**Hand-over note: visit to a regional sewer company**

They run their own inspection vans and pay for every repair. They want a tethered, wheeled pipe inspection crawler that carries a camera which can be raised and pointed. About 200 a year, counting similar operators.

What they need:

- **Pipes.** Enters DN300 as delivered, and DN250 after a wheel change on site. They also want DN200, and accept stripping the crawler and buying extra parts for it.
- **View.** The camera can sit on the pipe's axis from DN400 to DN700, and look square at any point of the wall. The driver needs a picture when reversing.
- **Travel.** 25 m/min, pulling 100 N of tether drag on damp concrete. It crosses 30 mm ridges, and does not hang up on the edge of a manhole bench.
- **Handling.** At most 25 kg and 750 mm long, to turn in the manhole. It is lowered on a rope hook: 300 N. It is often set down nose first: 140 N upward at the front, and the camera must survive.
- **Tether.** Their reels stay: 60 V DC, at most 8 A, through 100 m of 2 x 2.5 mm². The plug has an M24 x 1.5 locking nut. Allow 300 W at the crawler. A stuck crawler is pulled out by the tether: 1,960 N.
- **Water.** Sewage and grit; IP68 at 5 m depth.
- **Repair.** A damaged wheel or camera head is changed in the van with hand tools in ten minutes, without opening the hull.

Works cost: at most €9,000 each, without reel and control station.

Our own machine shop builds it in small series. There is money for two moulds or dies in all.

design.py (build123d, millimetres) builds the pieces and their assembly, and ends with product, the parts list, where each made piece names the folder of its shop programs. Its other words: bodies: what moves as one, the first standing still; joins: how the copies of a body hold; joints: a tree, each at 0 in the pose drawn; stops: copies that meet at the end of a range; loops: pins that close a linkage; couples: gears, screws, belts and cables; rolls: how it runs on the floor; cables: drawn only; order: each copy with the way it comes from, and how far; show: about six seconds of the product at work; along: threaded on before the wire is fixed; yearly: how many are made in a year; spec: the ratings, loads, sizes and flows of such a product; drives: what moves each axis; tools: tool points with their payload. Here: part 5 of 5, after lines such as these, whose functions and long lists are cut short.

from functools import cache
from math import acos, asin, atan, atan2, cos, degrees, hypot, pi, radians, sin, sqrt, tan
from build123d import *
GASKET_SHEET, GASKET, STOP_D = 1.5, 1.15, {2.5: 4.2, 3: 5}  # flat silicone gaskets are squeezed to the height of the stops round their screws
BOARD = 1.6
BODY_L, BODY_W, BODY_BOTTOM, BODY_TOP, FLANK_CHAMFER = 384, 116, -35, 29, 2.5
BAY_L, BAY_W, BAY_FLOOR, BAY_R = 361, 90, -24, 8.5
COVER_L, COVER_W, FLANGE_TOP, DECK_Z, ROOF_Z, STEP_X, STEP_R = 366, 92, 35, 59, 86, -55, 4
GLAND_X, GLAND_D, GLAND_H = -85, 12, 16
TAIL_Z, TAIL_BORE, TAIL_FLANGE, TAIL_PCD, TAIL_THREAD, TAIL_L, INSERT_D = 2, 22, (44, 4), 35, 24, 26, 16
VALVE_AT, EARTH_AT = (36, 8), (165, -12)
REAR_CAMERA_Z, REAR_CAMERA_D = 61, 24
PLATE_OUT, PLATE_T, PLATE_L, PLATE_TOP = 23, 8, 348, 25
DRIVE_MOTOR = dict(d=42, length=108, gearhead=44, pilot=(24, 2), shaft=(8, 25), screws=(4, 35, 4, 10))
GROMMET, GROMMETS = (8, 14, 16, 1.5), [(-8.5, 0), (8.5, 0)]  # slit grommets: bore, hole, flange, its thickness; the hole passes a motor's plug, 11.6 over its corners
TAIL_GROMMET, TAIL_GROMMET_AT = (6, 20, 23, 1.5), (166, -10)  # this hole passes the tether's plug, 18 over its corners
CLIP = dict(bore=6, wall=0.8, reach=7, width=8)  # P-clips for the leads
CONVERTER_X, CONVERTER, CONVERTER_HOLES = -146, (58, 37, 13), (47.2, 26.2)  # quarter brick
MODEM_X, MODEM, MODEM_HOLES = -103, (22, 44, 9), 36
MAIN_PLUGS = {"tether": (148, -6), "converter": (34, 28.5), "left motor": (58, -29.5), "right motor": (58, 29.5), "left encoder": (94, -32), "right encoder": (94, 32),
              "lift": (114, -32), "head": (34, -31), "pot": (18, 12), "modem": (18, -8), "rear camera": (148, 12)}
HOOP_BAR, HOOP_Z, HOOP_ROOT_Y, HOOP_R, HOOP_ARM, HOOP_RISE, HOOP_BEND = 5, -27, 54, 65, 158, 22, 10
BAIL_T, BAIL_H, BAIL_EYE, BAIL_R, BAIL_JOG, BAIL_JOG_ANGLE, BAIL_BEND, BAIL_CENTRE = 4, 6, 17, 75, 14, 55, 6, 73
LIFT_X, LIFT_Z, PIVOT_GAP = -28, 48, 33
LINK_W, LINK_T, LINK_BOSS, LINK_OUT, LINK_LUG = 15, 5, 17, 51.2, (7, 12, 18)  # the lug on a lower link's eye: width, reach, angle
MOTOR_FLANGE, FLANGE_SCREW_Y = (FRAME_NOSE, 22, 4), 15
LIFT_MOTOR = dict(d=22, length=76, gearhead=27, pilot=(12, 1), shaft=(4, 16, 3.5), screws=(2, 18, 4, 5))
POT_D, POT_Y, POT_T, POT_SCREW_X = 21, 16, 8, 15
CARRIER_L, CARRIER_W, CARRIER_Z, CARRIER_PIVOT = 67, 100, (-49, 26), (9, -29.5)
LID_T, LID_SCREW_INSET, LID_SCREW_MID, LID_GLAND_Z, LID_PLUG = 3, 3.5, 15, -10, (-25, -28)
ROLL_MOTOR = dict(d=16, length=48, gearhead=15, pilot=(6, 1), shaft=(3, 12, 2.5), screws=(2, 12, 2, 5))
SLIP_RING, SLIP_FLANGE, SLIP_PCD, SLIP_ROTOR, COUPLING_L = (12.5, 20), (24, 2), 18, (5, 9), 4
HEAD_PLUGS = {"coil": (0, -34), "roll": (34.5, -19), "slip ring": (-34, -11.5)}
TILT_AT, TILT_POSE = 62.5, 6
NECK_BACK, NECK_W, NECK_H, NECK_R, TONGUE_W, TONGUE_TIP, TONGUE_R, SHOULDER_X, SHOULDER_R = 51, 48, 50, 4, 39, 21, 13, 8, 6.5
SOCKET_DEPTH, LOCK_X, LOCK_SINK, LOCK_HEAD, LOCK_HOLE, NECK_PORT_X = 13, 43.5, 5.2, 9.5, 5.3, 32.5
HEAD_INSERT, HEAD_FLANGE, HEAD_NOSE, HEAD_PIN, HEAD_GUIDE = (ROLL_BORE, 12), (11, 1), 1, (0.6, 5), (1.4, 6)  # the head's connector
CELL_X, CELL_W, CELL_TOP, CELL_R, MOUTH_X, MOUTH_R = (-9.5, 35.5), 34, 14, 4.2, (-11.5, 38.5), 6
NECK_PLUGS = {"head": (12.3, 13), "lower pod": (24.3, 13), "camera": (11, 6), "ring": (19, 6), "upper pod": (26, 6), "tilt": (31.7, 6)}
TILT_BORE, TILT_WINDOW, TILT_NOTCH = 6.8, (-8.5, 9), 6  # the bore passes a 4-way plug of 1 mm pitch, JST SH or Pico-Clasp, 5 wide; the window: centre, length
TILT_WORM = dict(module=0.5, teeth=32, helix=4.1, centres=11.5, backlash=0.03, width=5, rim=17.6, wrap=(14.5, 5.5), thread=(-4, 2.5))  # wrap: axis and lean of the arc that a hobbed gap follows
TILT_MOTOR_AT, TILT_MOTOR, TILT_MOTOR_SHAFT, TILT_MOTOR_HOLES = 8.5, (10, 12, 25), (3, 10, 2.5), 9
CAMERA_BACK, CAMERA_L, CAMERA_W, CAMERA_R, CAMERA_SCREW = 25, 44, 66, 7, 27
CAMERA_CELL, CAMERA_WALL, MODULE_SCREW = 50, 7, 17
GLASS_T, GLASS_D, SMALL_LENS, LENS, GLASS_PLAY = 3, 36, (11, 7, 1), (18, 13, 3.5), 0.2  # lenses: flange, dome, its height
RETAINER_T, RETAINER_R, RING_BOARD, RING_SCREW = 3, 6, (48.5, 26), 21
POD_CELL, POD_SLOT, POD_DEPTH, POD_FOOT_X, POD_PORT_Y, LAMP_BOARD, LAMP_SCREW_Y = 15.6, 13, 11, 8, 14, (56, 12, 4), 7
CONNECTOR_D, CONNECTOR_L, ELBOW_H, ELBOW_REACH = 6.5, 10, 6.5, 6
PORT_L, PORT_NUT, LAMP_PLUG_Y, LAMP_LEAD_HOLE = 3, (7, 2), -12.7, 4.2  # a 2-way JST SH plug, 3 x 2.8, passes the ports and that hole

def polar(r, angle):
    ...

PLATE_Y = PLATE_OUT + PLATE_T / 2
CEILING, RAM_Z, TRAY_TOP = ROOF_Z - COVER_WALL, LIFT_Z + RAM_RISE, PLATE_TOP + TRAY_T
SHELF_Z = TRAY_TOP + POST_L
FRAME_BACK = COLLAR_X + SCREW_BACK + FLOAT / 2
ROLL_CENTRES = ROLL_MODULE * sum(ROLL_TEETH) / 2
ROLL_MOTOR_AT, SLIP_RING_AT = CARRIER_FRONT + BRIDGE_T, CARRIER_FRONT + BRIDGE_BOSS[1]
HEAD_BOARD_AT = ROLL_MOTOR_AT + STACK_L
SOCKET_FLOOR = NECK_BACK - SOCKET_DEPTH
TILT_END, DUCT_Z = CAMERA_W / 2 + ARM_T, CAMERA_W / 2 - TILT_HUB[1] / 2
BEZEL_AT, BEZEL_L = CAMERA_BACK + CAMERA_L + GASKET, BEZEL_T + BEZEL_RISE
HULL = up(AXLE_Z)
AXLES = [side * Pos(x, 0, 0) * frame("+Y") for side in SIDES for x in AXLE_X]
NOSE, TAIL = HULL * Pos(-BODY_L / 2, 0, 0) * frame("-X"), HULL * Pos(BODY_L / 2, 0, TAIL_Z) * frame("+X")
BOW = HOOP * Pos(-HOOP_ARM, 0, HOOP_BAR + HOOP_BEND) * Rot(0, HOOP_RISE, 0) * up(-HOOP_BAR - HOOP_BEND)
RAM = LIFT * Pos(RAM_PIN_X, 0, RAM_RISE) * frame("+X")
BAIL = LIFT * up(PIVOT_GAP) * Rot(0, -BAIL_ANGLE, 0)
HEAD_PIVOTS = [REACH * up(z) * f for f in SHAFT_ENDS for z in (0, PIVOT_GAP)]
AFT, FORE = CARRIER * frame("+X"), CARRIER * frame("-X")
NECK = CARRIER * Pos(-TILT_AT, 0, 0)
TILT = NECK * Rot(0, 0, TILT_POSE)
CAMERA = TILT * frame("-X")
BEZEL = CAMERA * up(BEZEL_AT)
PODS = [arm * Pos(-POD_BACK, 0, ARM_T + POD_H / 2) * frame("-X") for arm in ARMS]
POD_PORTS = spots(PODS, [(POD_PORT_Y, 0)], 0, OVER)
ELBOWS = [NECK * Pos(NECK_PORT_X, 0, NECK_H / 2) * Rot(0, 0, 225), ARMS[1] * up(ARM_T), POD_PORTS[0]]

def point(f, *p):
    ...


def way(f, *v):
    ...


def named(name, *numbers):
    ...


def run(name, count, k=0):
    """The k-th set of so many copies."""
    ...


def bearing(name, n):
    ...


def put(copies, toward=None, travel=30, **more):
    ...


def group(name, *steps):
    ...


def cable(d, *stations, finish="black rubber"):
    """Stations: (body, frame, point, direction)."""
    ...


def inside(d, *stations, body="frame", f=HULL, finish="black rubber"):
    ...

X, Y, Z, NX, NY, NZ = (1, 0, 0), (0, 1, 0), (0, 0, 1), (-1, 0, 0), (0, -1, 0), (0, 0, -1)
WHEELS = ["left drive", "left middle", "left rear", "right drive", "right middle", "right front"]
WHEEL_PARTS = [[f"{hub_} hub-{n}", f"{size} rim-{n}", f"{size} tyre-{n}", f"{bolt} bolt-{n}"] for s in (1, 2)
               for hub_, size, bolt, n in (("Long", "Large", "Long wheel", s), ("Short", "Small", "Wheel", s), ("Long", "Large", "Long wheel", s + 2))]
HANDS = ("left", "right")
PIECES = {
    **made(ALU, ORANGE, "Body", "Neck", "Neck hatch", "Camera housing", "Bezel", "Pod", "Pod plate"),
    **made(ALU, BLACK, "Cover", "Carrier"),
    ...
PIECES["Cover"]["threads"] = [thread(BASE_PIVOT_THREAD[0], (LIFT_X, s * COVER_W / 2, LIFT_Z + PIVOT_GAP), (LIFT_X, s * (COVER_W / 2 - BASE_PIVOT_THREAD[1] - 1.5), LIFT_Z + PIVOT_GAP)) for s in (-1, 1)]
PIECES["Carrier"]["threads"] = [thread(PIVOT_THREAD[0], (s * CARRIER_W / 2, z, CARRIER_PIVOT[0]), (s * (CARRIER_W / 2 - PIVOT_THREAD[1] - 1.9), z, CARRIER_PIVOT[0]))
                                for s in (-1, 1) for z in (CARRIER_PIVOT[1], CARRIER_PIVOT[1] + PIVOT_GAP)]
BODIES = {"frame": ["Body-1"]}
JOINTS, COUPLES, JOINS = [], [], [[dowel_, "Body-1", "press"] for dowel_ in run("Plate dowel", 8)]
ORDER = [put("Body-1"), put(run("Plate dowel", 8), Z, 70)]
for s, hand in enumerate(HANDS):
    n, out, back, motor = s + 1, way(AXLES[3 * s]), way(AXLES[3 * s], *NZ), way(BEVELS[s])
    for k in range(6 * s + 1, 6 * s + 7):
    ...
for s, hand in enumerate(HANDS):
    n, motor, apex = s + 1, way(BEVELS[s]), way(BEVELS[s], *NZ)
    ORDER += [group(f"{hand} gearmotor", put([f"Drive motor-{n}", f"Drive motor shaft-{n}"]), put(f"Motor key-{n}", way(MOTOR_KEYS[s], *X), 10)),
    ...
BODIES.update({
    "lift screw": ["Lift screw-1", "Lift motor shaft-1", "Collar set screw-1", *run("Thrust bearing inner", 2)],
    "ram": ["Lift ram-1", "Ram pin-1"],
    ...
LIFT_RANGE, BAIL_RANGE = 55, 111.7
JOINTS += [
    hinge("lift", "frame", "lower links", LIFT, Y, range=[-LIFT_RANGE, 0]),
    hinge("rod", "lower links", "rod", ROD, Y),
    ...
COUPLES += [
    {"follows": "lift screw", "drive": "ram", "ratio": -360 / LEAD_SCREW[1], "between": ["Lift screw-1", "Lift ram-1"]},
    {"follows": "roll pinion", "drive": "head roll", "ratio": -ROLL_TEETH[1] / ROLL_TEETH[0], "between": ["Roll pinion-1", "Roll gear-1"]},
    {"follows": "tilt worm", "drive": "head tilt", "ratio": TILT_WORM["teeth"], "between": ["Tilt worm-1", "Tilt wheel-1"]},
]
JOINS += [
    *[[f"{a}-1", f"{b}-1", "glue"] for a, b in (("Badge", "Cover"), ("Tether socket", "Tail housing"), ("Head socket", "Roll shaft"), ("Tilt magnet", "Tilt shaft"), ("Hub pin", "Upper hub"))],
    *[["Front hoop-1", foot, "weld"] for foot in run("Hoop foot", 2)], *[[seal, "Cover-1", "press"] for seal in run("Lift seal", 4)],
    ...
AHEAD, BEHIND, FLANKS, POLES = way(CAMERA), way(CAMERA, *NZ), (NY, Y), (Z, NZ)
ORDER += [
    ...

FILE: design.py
    group("tilt motor", put("Tilt angle-1"), put(["Tilt motor-1", "Tilt motor shaft-1"], X, 20), put(run("Tilt motor screw", 2), NX, 15), put("Tilt worm-1", NX, 15), put("Small set screw-2", NY, 10),
          put("Worm shim-1", NX, 10), put("Worm steady-1", NX, 15), put(run("Steady screw", 2), Z, 15)),
    # Both tilt bearings are pressed onto their shaft on the bench, by their inner rings. Neck and hatch are later warmed to 80 C, which opens
    # their seats by 0.02, so the outer rings drop in with no load on the balls.
    # The shaft is wired there too. The lower lamp's socket, 8.1 over its corners, passes seal and hub; its plug comes out of the window.
    # The finished leads of camera and ring go in at that window, and stand straight out of the shaft's upper end.
    group("tilt shaft", put("Tilt shaft-1"), put("Tolerance ring-1", NZ, 40), put("Tilt wheel-1", NZ, 40), put("Tilt magnet-1", Z, 30),
          *[put(bearing("Tilt", k + 1), out, 25) for k, out in enumerate(POLES)], put("Lamp socket-2", NZ, 10)),
    group("tilt drive", put("@tilt motor"), put("@tilt shaft", NY, 15)),  # the throated wheel meshes from the side, so both go into the neck together
    group("upper hub", put("Upper hub-1"), put("Hub pin-1", BEHIND, 10)),
    group("hatch", put("Neck hatch-1"), put("Tilt seal-2", Z, 15), put("Hatch seal-1", Z, 10)),
    group("bezel", put("Bezel-1"), put(["Window O-ring-1", *run("Small lens O-ring", 4)], BEHIND, 15), put(["Window-1", *run("Small lens", 4)], BEHIND, 15), put("Glass retainer-1", BEHIND, 10),
          put("Ring board-1", BEHIND, 10), put(run("Ring board screw", 4), BEHIND, 10)),
    *[step for k, (back, socket) in enumerate(zip(POLES[::-1], named("Lamp socket", 3, 4))) for step in (
        group(f"pod plate {k + 1}", put(f"Pod plate-{k + 1}"), put(run("Lamp lens O-ring", 2, k), BEHIND, 10), put(run("Lamp lens", 2, k), BEHIND, 10)),
        group(f"pod {k + 1}", put(f"Pod-{k + 1}"), put(socket, BEHIND, 10), put(f"Lamp board-{k + 1}", AHEAD, 15), put(run("Lamp board screw", 2, k), AHEAD, 20), put(f"Pod gasket-{k + 1}", AHEAD, 10),
              put(f"@pod plate {k + 1}", AHEAD, 15), put(run("Pod screw", 6, k), AHEAD, 15), put(f"Tilt arm-{k + 1}", back, 10), put(run("Pod foot screw", 2, k), back, 15)))],
    # All leads are plugged into the neck board before the hatch goes on. The two on top are fed through the upper hub's bore and duct while it is in the hand;
    # as it slides home they lie down in the shaft's open notch. They pass the housing's slot, and are plugged into camera and ring board before the bezel goes on.
    group("head", put("Neck-1"), put("Lamp socket-1", Z, 10), put(["Tilt seal-1", *run("Angle dowel", 2)], NZ, 55),
          put("Neck board-1", NZ, 45), put(run("Neck board screw", 2), NZ, 50), put("Head plug-1", path=[[-12, 0, 0], [0, 0, -35]]), put("Plug clip-1", X, 20),
          put("@tilt drive", NZ, 65), put(run("Angle screw", 2), NZ, 50),
          put("@hatch", NZ, 30), put(run("Hatch screw", 4), NZ, 15), put("Hub O-ring-1", Z, 10), put("@upper hub", Z, 15), put("Tilt hub-1", NZ, 15), put("Hub set screw-1", BEHIND, 10),
          put("Duct O-ring-1", AHEAD, 10), put("Camera housing-1", AHEAD, 15), put(run("Block screw", 2), BEHIND, 15),
          *[step for k, out in enumerate(POLES) for step in (put(f"@pod {k + 1}", out, 15), put(run("Hub screw", 4, k) + run("Arm screw", 4, k), out, 15))],
          put(["Test plug-2", "Elbow connector-1"], Z, 10), put("Elbow connector-2", NZ, 10), put(["Elbow connector-3", "Pod connector-1"], BEHIND, 5),
          put("Front camera-1", AHEAD, 45), put(run("Camera screw", 4), AHEAD, 45),
          put("Camera gasket-1", AHEAD, 10), put("@bezel", AHEAD, 15), put(run("Bezel screw", 4), AHEAD, 15)),
    put("@head", NX, 20), put("Screw O-ring-5", NY, 10), put("Lock screw-1", NY, 25),
    group("front hoop", put("Front hoop-1"), put(run("Hoop foot", 2), X, 10)), put("@front hoop", NX, 10), put(run("Foot screw", 4), NX, 15),
]
for k, (name, (hub_, rim_, tyre_, bolt)) in enumerate(zip(WHEELS, WHEEL_PARTS)):
    out = way(AXLES[k])
    # The tyre is not pushed on: it is cured onto the primed rim in its mould
    ORDER += [group(f"{name} hub", put(hub_), put(f"Rim pin-{k + 1}", out, 15)),
              group(f"{name} wheel", put(rim_), put(tyre_, out, 45), put(f"@{name} hub", way(AXLES[k], *NZ), 35), put([*run("Rim screw", 4, k), f"Rim cap screw-{k + 1}"], out)),
              put(f"Wheel key-{k + 1}", way(AXLES[k], *X), 10), put(f"@{name} wheel", out, 50), put(f"Wheel washer-{k + 1}", out, 20), put(f"Spring washer-{k + 1}", out, 20), put(bolt, out, 55)]


# Supply: 60 V, 8 A at the most, from the reel through 100 m of 2 x 2.5 mm2 (1.4 ohm), the tail connector and fuse F1 (8 A) to the converter; the earth pin bonds the hull.
# The reel keeps the tether dead until the pilot pin closes its loop, trips on leakage to earth, and has the latching stop button, which cuts this supply and so every drive
# Rails: 24 V 16 A from the converter, behind fuse F2 (15 A) and a suppressor that takes the braking energy; 12 V 5 A for head and rear camera, 12 V 0.6 A for modem and controller, and 3.3 V on the main board; 7.5 V 3 A and 3.3 V on the head board.
# All at their ratings together take 10.5 A at 24 V, which is 270 W and 5.1 A at the tail; at the controller's limits it is 11.5 A, 300 W and 5.8 A.
# Drive motors, 24 V, 3.9 A rated and 8 A peak: two half bridges each on the main board, by the red leads; their encoders by the grey leads.
# The controller reads both currents and holds their sum to 8 A, which keeps the crawler to 300 W and leaves 189 N of push.
# Lift motor, 24 V, 0.7 A, with its encoder: a bridge on the main board that limits at 1 A and reports the current. Potentiometer: an analogue input there.
# The 12 V leave the main board through two fuses: F3 (3.15 A, fast, in a holder) to the head, which takes 2.7 A at the most, and F4 (2 A, resettable) to the rear camera, which takes 1.2.
# The rail's limit of 7.5 A opens either. Controller, link, drives and lift don't hang on that rail, so the crawler can still be lowered and driven out.
# Modem and rear camera: 12 V and one data pair from there. The pressure sensor there watches the hull's fill of 0.5 bar; carrier and head are leak-tested at their plugs.
# The coiled cable takes 12 V, CAN and the video pair to the head board, which has the bridges of roll and tilt, the roll encoder's input, the lamp rail and a dimmer each for pods and ring.
# Slip ring and head connector pass 12 circuits to the neck board: tilt motor (2), 3.3 V, ground, tilt angle, 12 V behind a resettable fuse of 0.5 A, video (2), 7.5 V (2) and the two lamp returns, 1.5 A each.
# From there a pair goes to each pod, and two leads of four wires through tilt shaft and upper hub to the camera and its ring of LEDs. The camera's gravity sensor gives the roll its zero.
# Camera and pods have JST SH plugs, ring and tilt motor Molex Pico-Clasp, so only the two pods' leads, which are wired alike, fit each other's sockets.
# The tray keeps all leads above the gears. Those to what a cover or lid carries are 120 longer than drawn, so that it lifts off before they are unplugged
def plug(name, rise=9):
    return (*MAIN_PLUGS[name], SHELF_Z + BOARD + rise), NZ


def head_plug(name):
    return (*HEAD_PLUGS[name], HEAD_BOARD_AT + BOARD + 7), NZ


def neck_plug(name, toward=Z):
    x, y = NECK_PLUGS[name]
    return (x, -y, CELL_TOP - BOARD - 5), toward


def coil():
    """Quarter turns of the coiled cable; the lower ones stay with the hull."""
    radius, pitch, low = 14, 34, 79
    return [("frame" if k < 9 else "left upper link", HULL, (-109 + 0.6 * k + polar(radius, 90 * k + 90)[0], polar(radius, 90 * k + 90)[1], low + pitch * k / 4),
             Vector(*polar(2 * pi * radius, 90 * k + 180), pitch).normalized()) for k in range(2, 15)]


MOTOR_TOP, LID_OUT = DRIVE_MOTOR["d"] / 2 - 1.5, CARRIER_L + GASKET + LID_T + GLAND_H
CLIP_Y, CLIP_Z = PLATE_Y - CLIP["reach"], TRAY_TOP + CLIP["bore"] / 2 + CLIP["wall"]
LIFT_MOTOR_END, WINDOW_Z = FRAME_BACK + MOTOR_FLANGE[2] + LIFT_MOTOR["length"], TILT_WINDOW[0]
CABLES = [
    cable(5.5, ("frame", HULL, (GLAND_X, 0, DECK_Z + 4), Z), ("frame", HULL, (GLAND_X, 0, DECK_Z + GLAND_H + 1), Z),
          ("frame", HULL, (-98, 10, 97), (-1, 0.5, 0)), ("frame", HULL, (-121, 3, 87), (-0.1, -1, -0.2)), *coil(), ("left upper link", HULL, (-81, 0, 218), (0.3, 0, 1)),
          ("carrier", AFT, (0, LID_GLAND_Z - 19, LID_OUT + 18), Y), ("carrier", AFT, (0, LID_GLAND_Z, LID_OUT), NZ), ("carrier", AFT, (0, LID_GLAND_Z, LID_OUT - 12), NZ)),
    inside(3, ((GLAND_X, 0, DECK_Z + 4), NZ), ((GLAND_X, 0, DECK_Z - 9), NZ), ((GLAND_X + 14, -7, 36), (1, -0.6, -0.3)), ((-40, -CLIP_Y - 1, CLIP_Z), X), ((-15, -CLIP_Y - 1, CLIP_Z), X),
           ((8, -25, 44), (1, -0.3, 0.8)), ((24, -29, 54), X), plug("head")),
    inside(4, ((BODY_L / 2 + TAIL_FLANGE[1], 0, TAIL_Z), NX), ((BAY_L / 2 + 3, 0, TAIL_Z), NX), ((*TAIL_GROMMET_AT, PLATE_TOP - 3), Z), ((*TAIL_GROMMET_AT, 42), Z), ((157, -9, 53), (-1, 0.3, 0)), plug("tether"),
           finish="yellow rubber"),
    inside(2, ((BODY_L / 2 + TAIL_FLANGE[1], 1.5, TAIL_Z - 2), NX), ((BAY_L / 2 + 2, 1.5, TAIL_Z - 2), NX), ((174, 4, -12), (-0.3, 0.1, -1)), ((EARTH_AT[0], EARTH_AT[1] + 10, BAY_FLOOR + 2), NY), finish="green rubber"),
    inside(5, ((CONVERTER_X + 20, CONVERTER[1] / 2, TRAY_TOP + 8), Y), ((-108, PLATE_Y + CLIP["reach"], 33), X), ((-74, PLATE_Y + CLIP["reach"], CLIP_Z), X), ((-36, CLIP_Y, CLIP_Z), X), ((-15, CLIP_Y, CLIP_Z), X),
           ((4, 24, 46), (0.7, 0.2, 1)), ((20, 28, 63), X), plug("converter", 14), finish="red rubber"),
    inside(2, ((MODEM_X + MODEM[0] / 2, -15, 33), X), ((-50, 1.8 - CLIP_Y, CLIP_Z), X), ((-15, 1.8 - CLIP_Y, CLIP_Z), X), ((2, -14, 42), (1, 0.4, 1)), ((12, -10, 50), (1, 0.3, 0)), plug("modem", 7), finish="blue rubber"),
    *[inside(d, ((GROMMETS[k][0], y, MOTOR_TOP), Z), ((GROMMETS[k][0], y, TRAY_TOP + 4), Z), *route, plug(name), finish=finish) for k, y, d, route, name, finish in (
        (0, -1.5, 3.5, [((6, -12, 52), (1, -0.6, 0.3)), ((46, -27, 56), (1, -0.2, 0))], "left motor", "red rubber"),
        (0, 2, 2, [((6, -4, 53), (1, -0.5, 0.3)), ((84, -29, 53), (1, -0.2, 0))], "left encoder", "grey rubber"),
        (1, 1.5, 3.5, [((22, 12, 54), (1, 0.6, 0.2)), ((46, 26, 56), (1, 0.3, 0))], "right motor", "red rubber"),
        (1, -2, 2, [((22, 4, 54), (1, 0.5, 0.2)), ((84, 29, 53), (1, 0.2, 0))], "right encoder", "grey rubber"))],
    inside(2.5, ((LIFT_MOTOR_END - 4, 1.5 - LIFT_MOTOR["d"] / 2, RAM_Z), NY), ((128, -27, 62), (-1, -0.6, -0.6)), plug("lift")),
    inside(1.5, ((LIFT_X + POT_D / 2, POT_Y, LIFT_Z), X), ((10, 12.5, 49), X), plug("pot", 7), finish="grey rubber"),
    inside(2, ((COVER_L / 2 - 26, 5, REAR_CAMERA_Z - 5), NX), ((149.5, 9, 51), (-0.3, 0.5, -1)), plug("rear camera"), finish="blue rubber"),
    inside(2, ((0, LID_GLAND_Z, LID_OUT - 12), NZ), ((0, LID_GLAND_Z, CARRIER_L - 3), NZ), ((0, LID_GLAND_Z - 7, 57), NY), ((0, -27, 56), NY), head_plug("coil"), body="carrier", f=AFT),
    inside(1.5, ((ROLL_CENTRES, 1.5 - ROLL_MOTOR["d"] / 2, ROLL_MOTOR_AT + ROLL_MOTOR["length"] - 3), NY), ((30, -16, 58), (0.5, -0.5, -0.7)), head_plug("roll"), body="carrier", f=AFT, finish="red rubber"),
    inside(2, ((0, 0, SLIP_RING_AT + SLIP_RING[1]), Z), ((-8, -1, 56), NX), ((-25, -8, 57), (-1, -0.4, 0)), head_plug("slip ring"), body="carrier", f=AFT, finish="yellow rubber"),

    inside(3, ((0, 0, SLIP_RING_AT - SLIP_ROTOR[1]), NZ), ((0, 0, SOCKET_FLOOR - TILT_AT + HEAD_NOSE + HEAD_INSERT[1]), NZ), body="neck", f=AFT, finish="yellow rubber"),
    inside(2.5, ((CELL_X[1] - HEAD_FLANGE[1], 0, 0), NX), ((21, -9, -4), (-1, -0.6, 0)), neck_plug("head"), body="neck", f=NECK, finish="yellow rubber"),
    inside(1, ((TILT_MOTOR_AT + TILT_MOTOR[2] - 2, TILT_WORM["centres"] - TILT_MOTOR[0] / 2, 3.5), NY), ((31, -2, 3.3), NY), neck_plug("tilt"), body="neck", f=NECK, finish="red rubber"),
    inside(1.2, neck_plug("upper pod", NZ), ((28.5, -3, 2.5), (1, 0.7, 0)), ((NECK_PORT_X, 0, 8), Z), ((NECK_PORT_X, 0, NECK_H / 2 - PORT_L), Z), body="neck", f=NECK, finish="red rubber"),
    # The upper pod's lead is an M5 cordset's 3.5 PUR cable, thin enough to bend on 3.5 diameters or more over the whole tilt
    # It is 100 long, and its loop stands out to the left
    cable(3.5, ("neck", ELBOWS[0], (ELBOW_REACH, 0, ELBOW_H), X), ("neck", NECK, (15, -48, 27), (-1, -0.6, 0.1)), ("camera", TILT, (-4, -50, 35.5), (-0.6, 0.4, 1)), ("camera", ELBOWS[2], (ELBOW_REACH, 0, ELBOW_H), NX)),
    *[inside(1.2, ((POD_PORT_Y, 0, PORT_L), Z), ((POD_PORT_Y, 0, 7.6), Z), ((POD_PORT_Y - 4.5, 0, 12), NX), ((0, 0, 14.5), NX), ((LAMP_PLUG_Y + 4, 0, 16), NX), ((LAMP_PLUG_Y, 0, 12), NZ),
             body="camera", f=pod, finish="white rubber") for pod in PODS],
    cable(1.2, ("neck", NECK, *neck_plug("lower pod", NZ)), ("neck", NECK, (21, -7, -8), (-0.5, 0.8, -0.4)), ("camera", TILT, (9, 0, WINDOW_Z - 2), NX),
          ("camera", TILT, (4, 0, WINDOW_Z - 2), NX), ("camera", TILT, (0, 0, WINDOW_Z - 6.5), NZ), ("camera", ELBOWS[1], (0, 0, -PORT_L), Z), finish="red rubber"),
    cable(2.7, ("camera", ELBOWS[1], (ELBOW_REACH, 0, ELBOW_H), X), ("camera", ELBOWS[1], (14.2, -7, 10.7), (0, -0.85, 0.52)), ("camera", POD_PORTS[1], (0, 0, CONNECTOR_L + 6), NZ),
          ("camera", POD_PORTS[1], (0, 0, CONNECTOR_L), NZ)),
    *[cable(1.8, ("neck", NECK, *neck_plug(name, NZ)), ("neck", NECK, (x, y - 3, -3), (0, 0.4, -1)), ("camera", TILT, (9, y, WINDOW_Z), NX), ("camera", TILT, (5.5, y, WINDOW_Z), NX),
            ("camera", TILT, (-0.5, y, WINDOW_Z + 6), Z), ("camera", TILT, (1, y, DUCT_Z - 5.6), Z), ("camera", TILT, (-5, y, DUCT_Z + 0.4), NX), ("camera", CAMERA, (-y, DUCT_Z, CAMERA_BACK + CAMERA_WALL), Z),
            *[("camera", CAMERA, p, v) for p, v in route], finish=finish) for name, x, y, route, finish in (
        ("camera", 15, 1.1, [((-1.1, 23, 38), NY), ((-1.1, 13.5, 38), NY)], "blue rubber"),
        ("ring", 19, -1.1, [((4, 23, 38.5), (0.6, -1, 0.2)), ((19, 8, 47), (0, -1, 0.3)), ((17, -14, 54), (-0.6, -1, 0.4)), ((9, -19, BEZEL_AT - BOARD - 4), Z)], "red rubber"))],
]

product = {
    "name": "Pipe inspection crawler",
    "yearly": 200,
    "pieces": PIECES,
    "bodies": BODIES,
    "joins": JOINS,
    "joints": JOINTS,
    "loops": [*[{"between": [f"{hand} upper link", "carrier"], "at": point(f, 0, 0, LINK_OUT), "axis": list(Y)} for hand, f in zip(HANDS, HEAD_PIVOTS[1::2])],
              {"between": ["rod", "ram"], "at": point(RAM), "axis": list(Y)}],
    "couples": COUPLES,
    "stops": [{"joint": "lift", "at": -LIFT_RANGE, "between": ["Lower link-1", "Buffer-1"]},
              {"joint": "lifting hoop", "at": 0, "between": ["Lifting hoop-1", "Cover-1"]}, {"joint": "lifting hoop", "at": -BAIL_RANGE, "between": ["Lifting hoop-1", "Upper link-1"]}],
    "rolls": {"along": list(NX), "wheels": [[name, parts[2]] for name, parts in zip(WHEELS, WHEEL_PARTS) if parts[2].startswith("Large")]},
    # Rated torques: 75 W at 5,800 rpm x 43 x 2 x 0.68; 2.5 W at 9,000 rpm x 250 x 4.2 x 0.4; 1.5 W at 10,000 rpm x 75 x 32 x 0.18.
    # The throated tilt wheel bears 270 MPa at that torque and 420 when its clutch slips (ISO 14521; CuSn12 takes 425); backlash and end float leave 0.45 degrees of swing.
    # Lift: 16 W at 10,000 rpm x 44 x 0.7 is 0.47 N m on the lead screw, which at 0.3 gives 590 N on an arm of 22 or more.
    "drives": [
        *[{"joint": f"{hand} drive", "by": [f"Drive motor-{s + 1}", f"Drive motor shaft-{s + 1}"], "rated": 7, "peak": 15, "speed": 402} for s, hand in enumerate(HANDS)],
        {"joint": "lift", "by": ["Lift motor-1", "Lift motor shaft-1"], "rated": 12, "peak": 18, "speed": 14},
        {"joint": "head roll", "by": ["Roll motor-1", "Roll motor shaft-1"], "rated": 1, "peak": 1.6, "speed": 45},
        {"joint": "head tilt", "by": ["Tilt motor-1", "Tilt motor shaft-1"], "rated": 0.5, "peak": 0.9, "speed": 25},
    ],
    "tools": [{"on": "Window-1", "at": point(BEZEL, 0, 0, RETAINER_T + GLASS_T), "payload_kg": 0}],
    "cables": CABLES,
    "order": ORDER,
    "show": [{"move": {"lift": -50}, "seconds": 1.2}, {"light": True, "seconds": 0.3}, {"move": {"roll": 350}, "seconds": 1.5}, {"move": {"lift": 0}, "seconds": 1.2},
             {"move": {"head tilt": 75}, "seconds": 0.8}, {"move": {"head roll": 360}, "seconds": 2}, {"move": {"head tilt": -80}, "seconds": 1}, {"move": {"head tilt": 0, "roll": 0}, "seconds": 1.2}],
    # Lowered, it passes DN300 as it stands and DN250 on six 4-inch wheels, which fit all axles. For DN200 the upper pod comes off, and the head rolls a quarter turn either way at most:
    # the section then needs a circle of 195 over the axle ends, and runs on coned wheels of 76 with flat-head screws, which are a separate set
    "spec": {"grams": 20000, "volts": 60, "watts": 300, "ip": 68,
             "loads": [{"on": "Tail housing-1", "newtons": 1960, "way": list(X), "at": point(TAIL, 0, 0, TAIL_L - 8)},
                       {"on": "Lifting hoop-1", "newtons": 300, "way": way(BAIL, *X), "at": point(BAIL, BAIL_CENTRE + BAIL_R, 0, 0)},
                       # twice the share of its weight that rests on the bow when the crawler is set down nose first
                       {"on": "Front hoop-1", "newtons": 140, "way": list(Z), "at": point(BOW, -HOOP_R, 0, 0)}]},
}
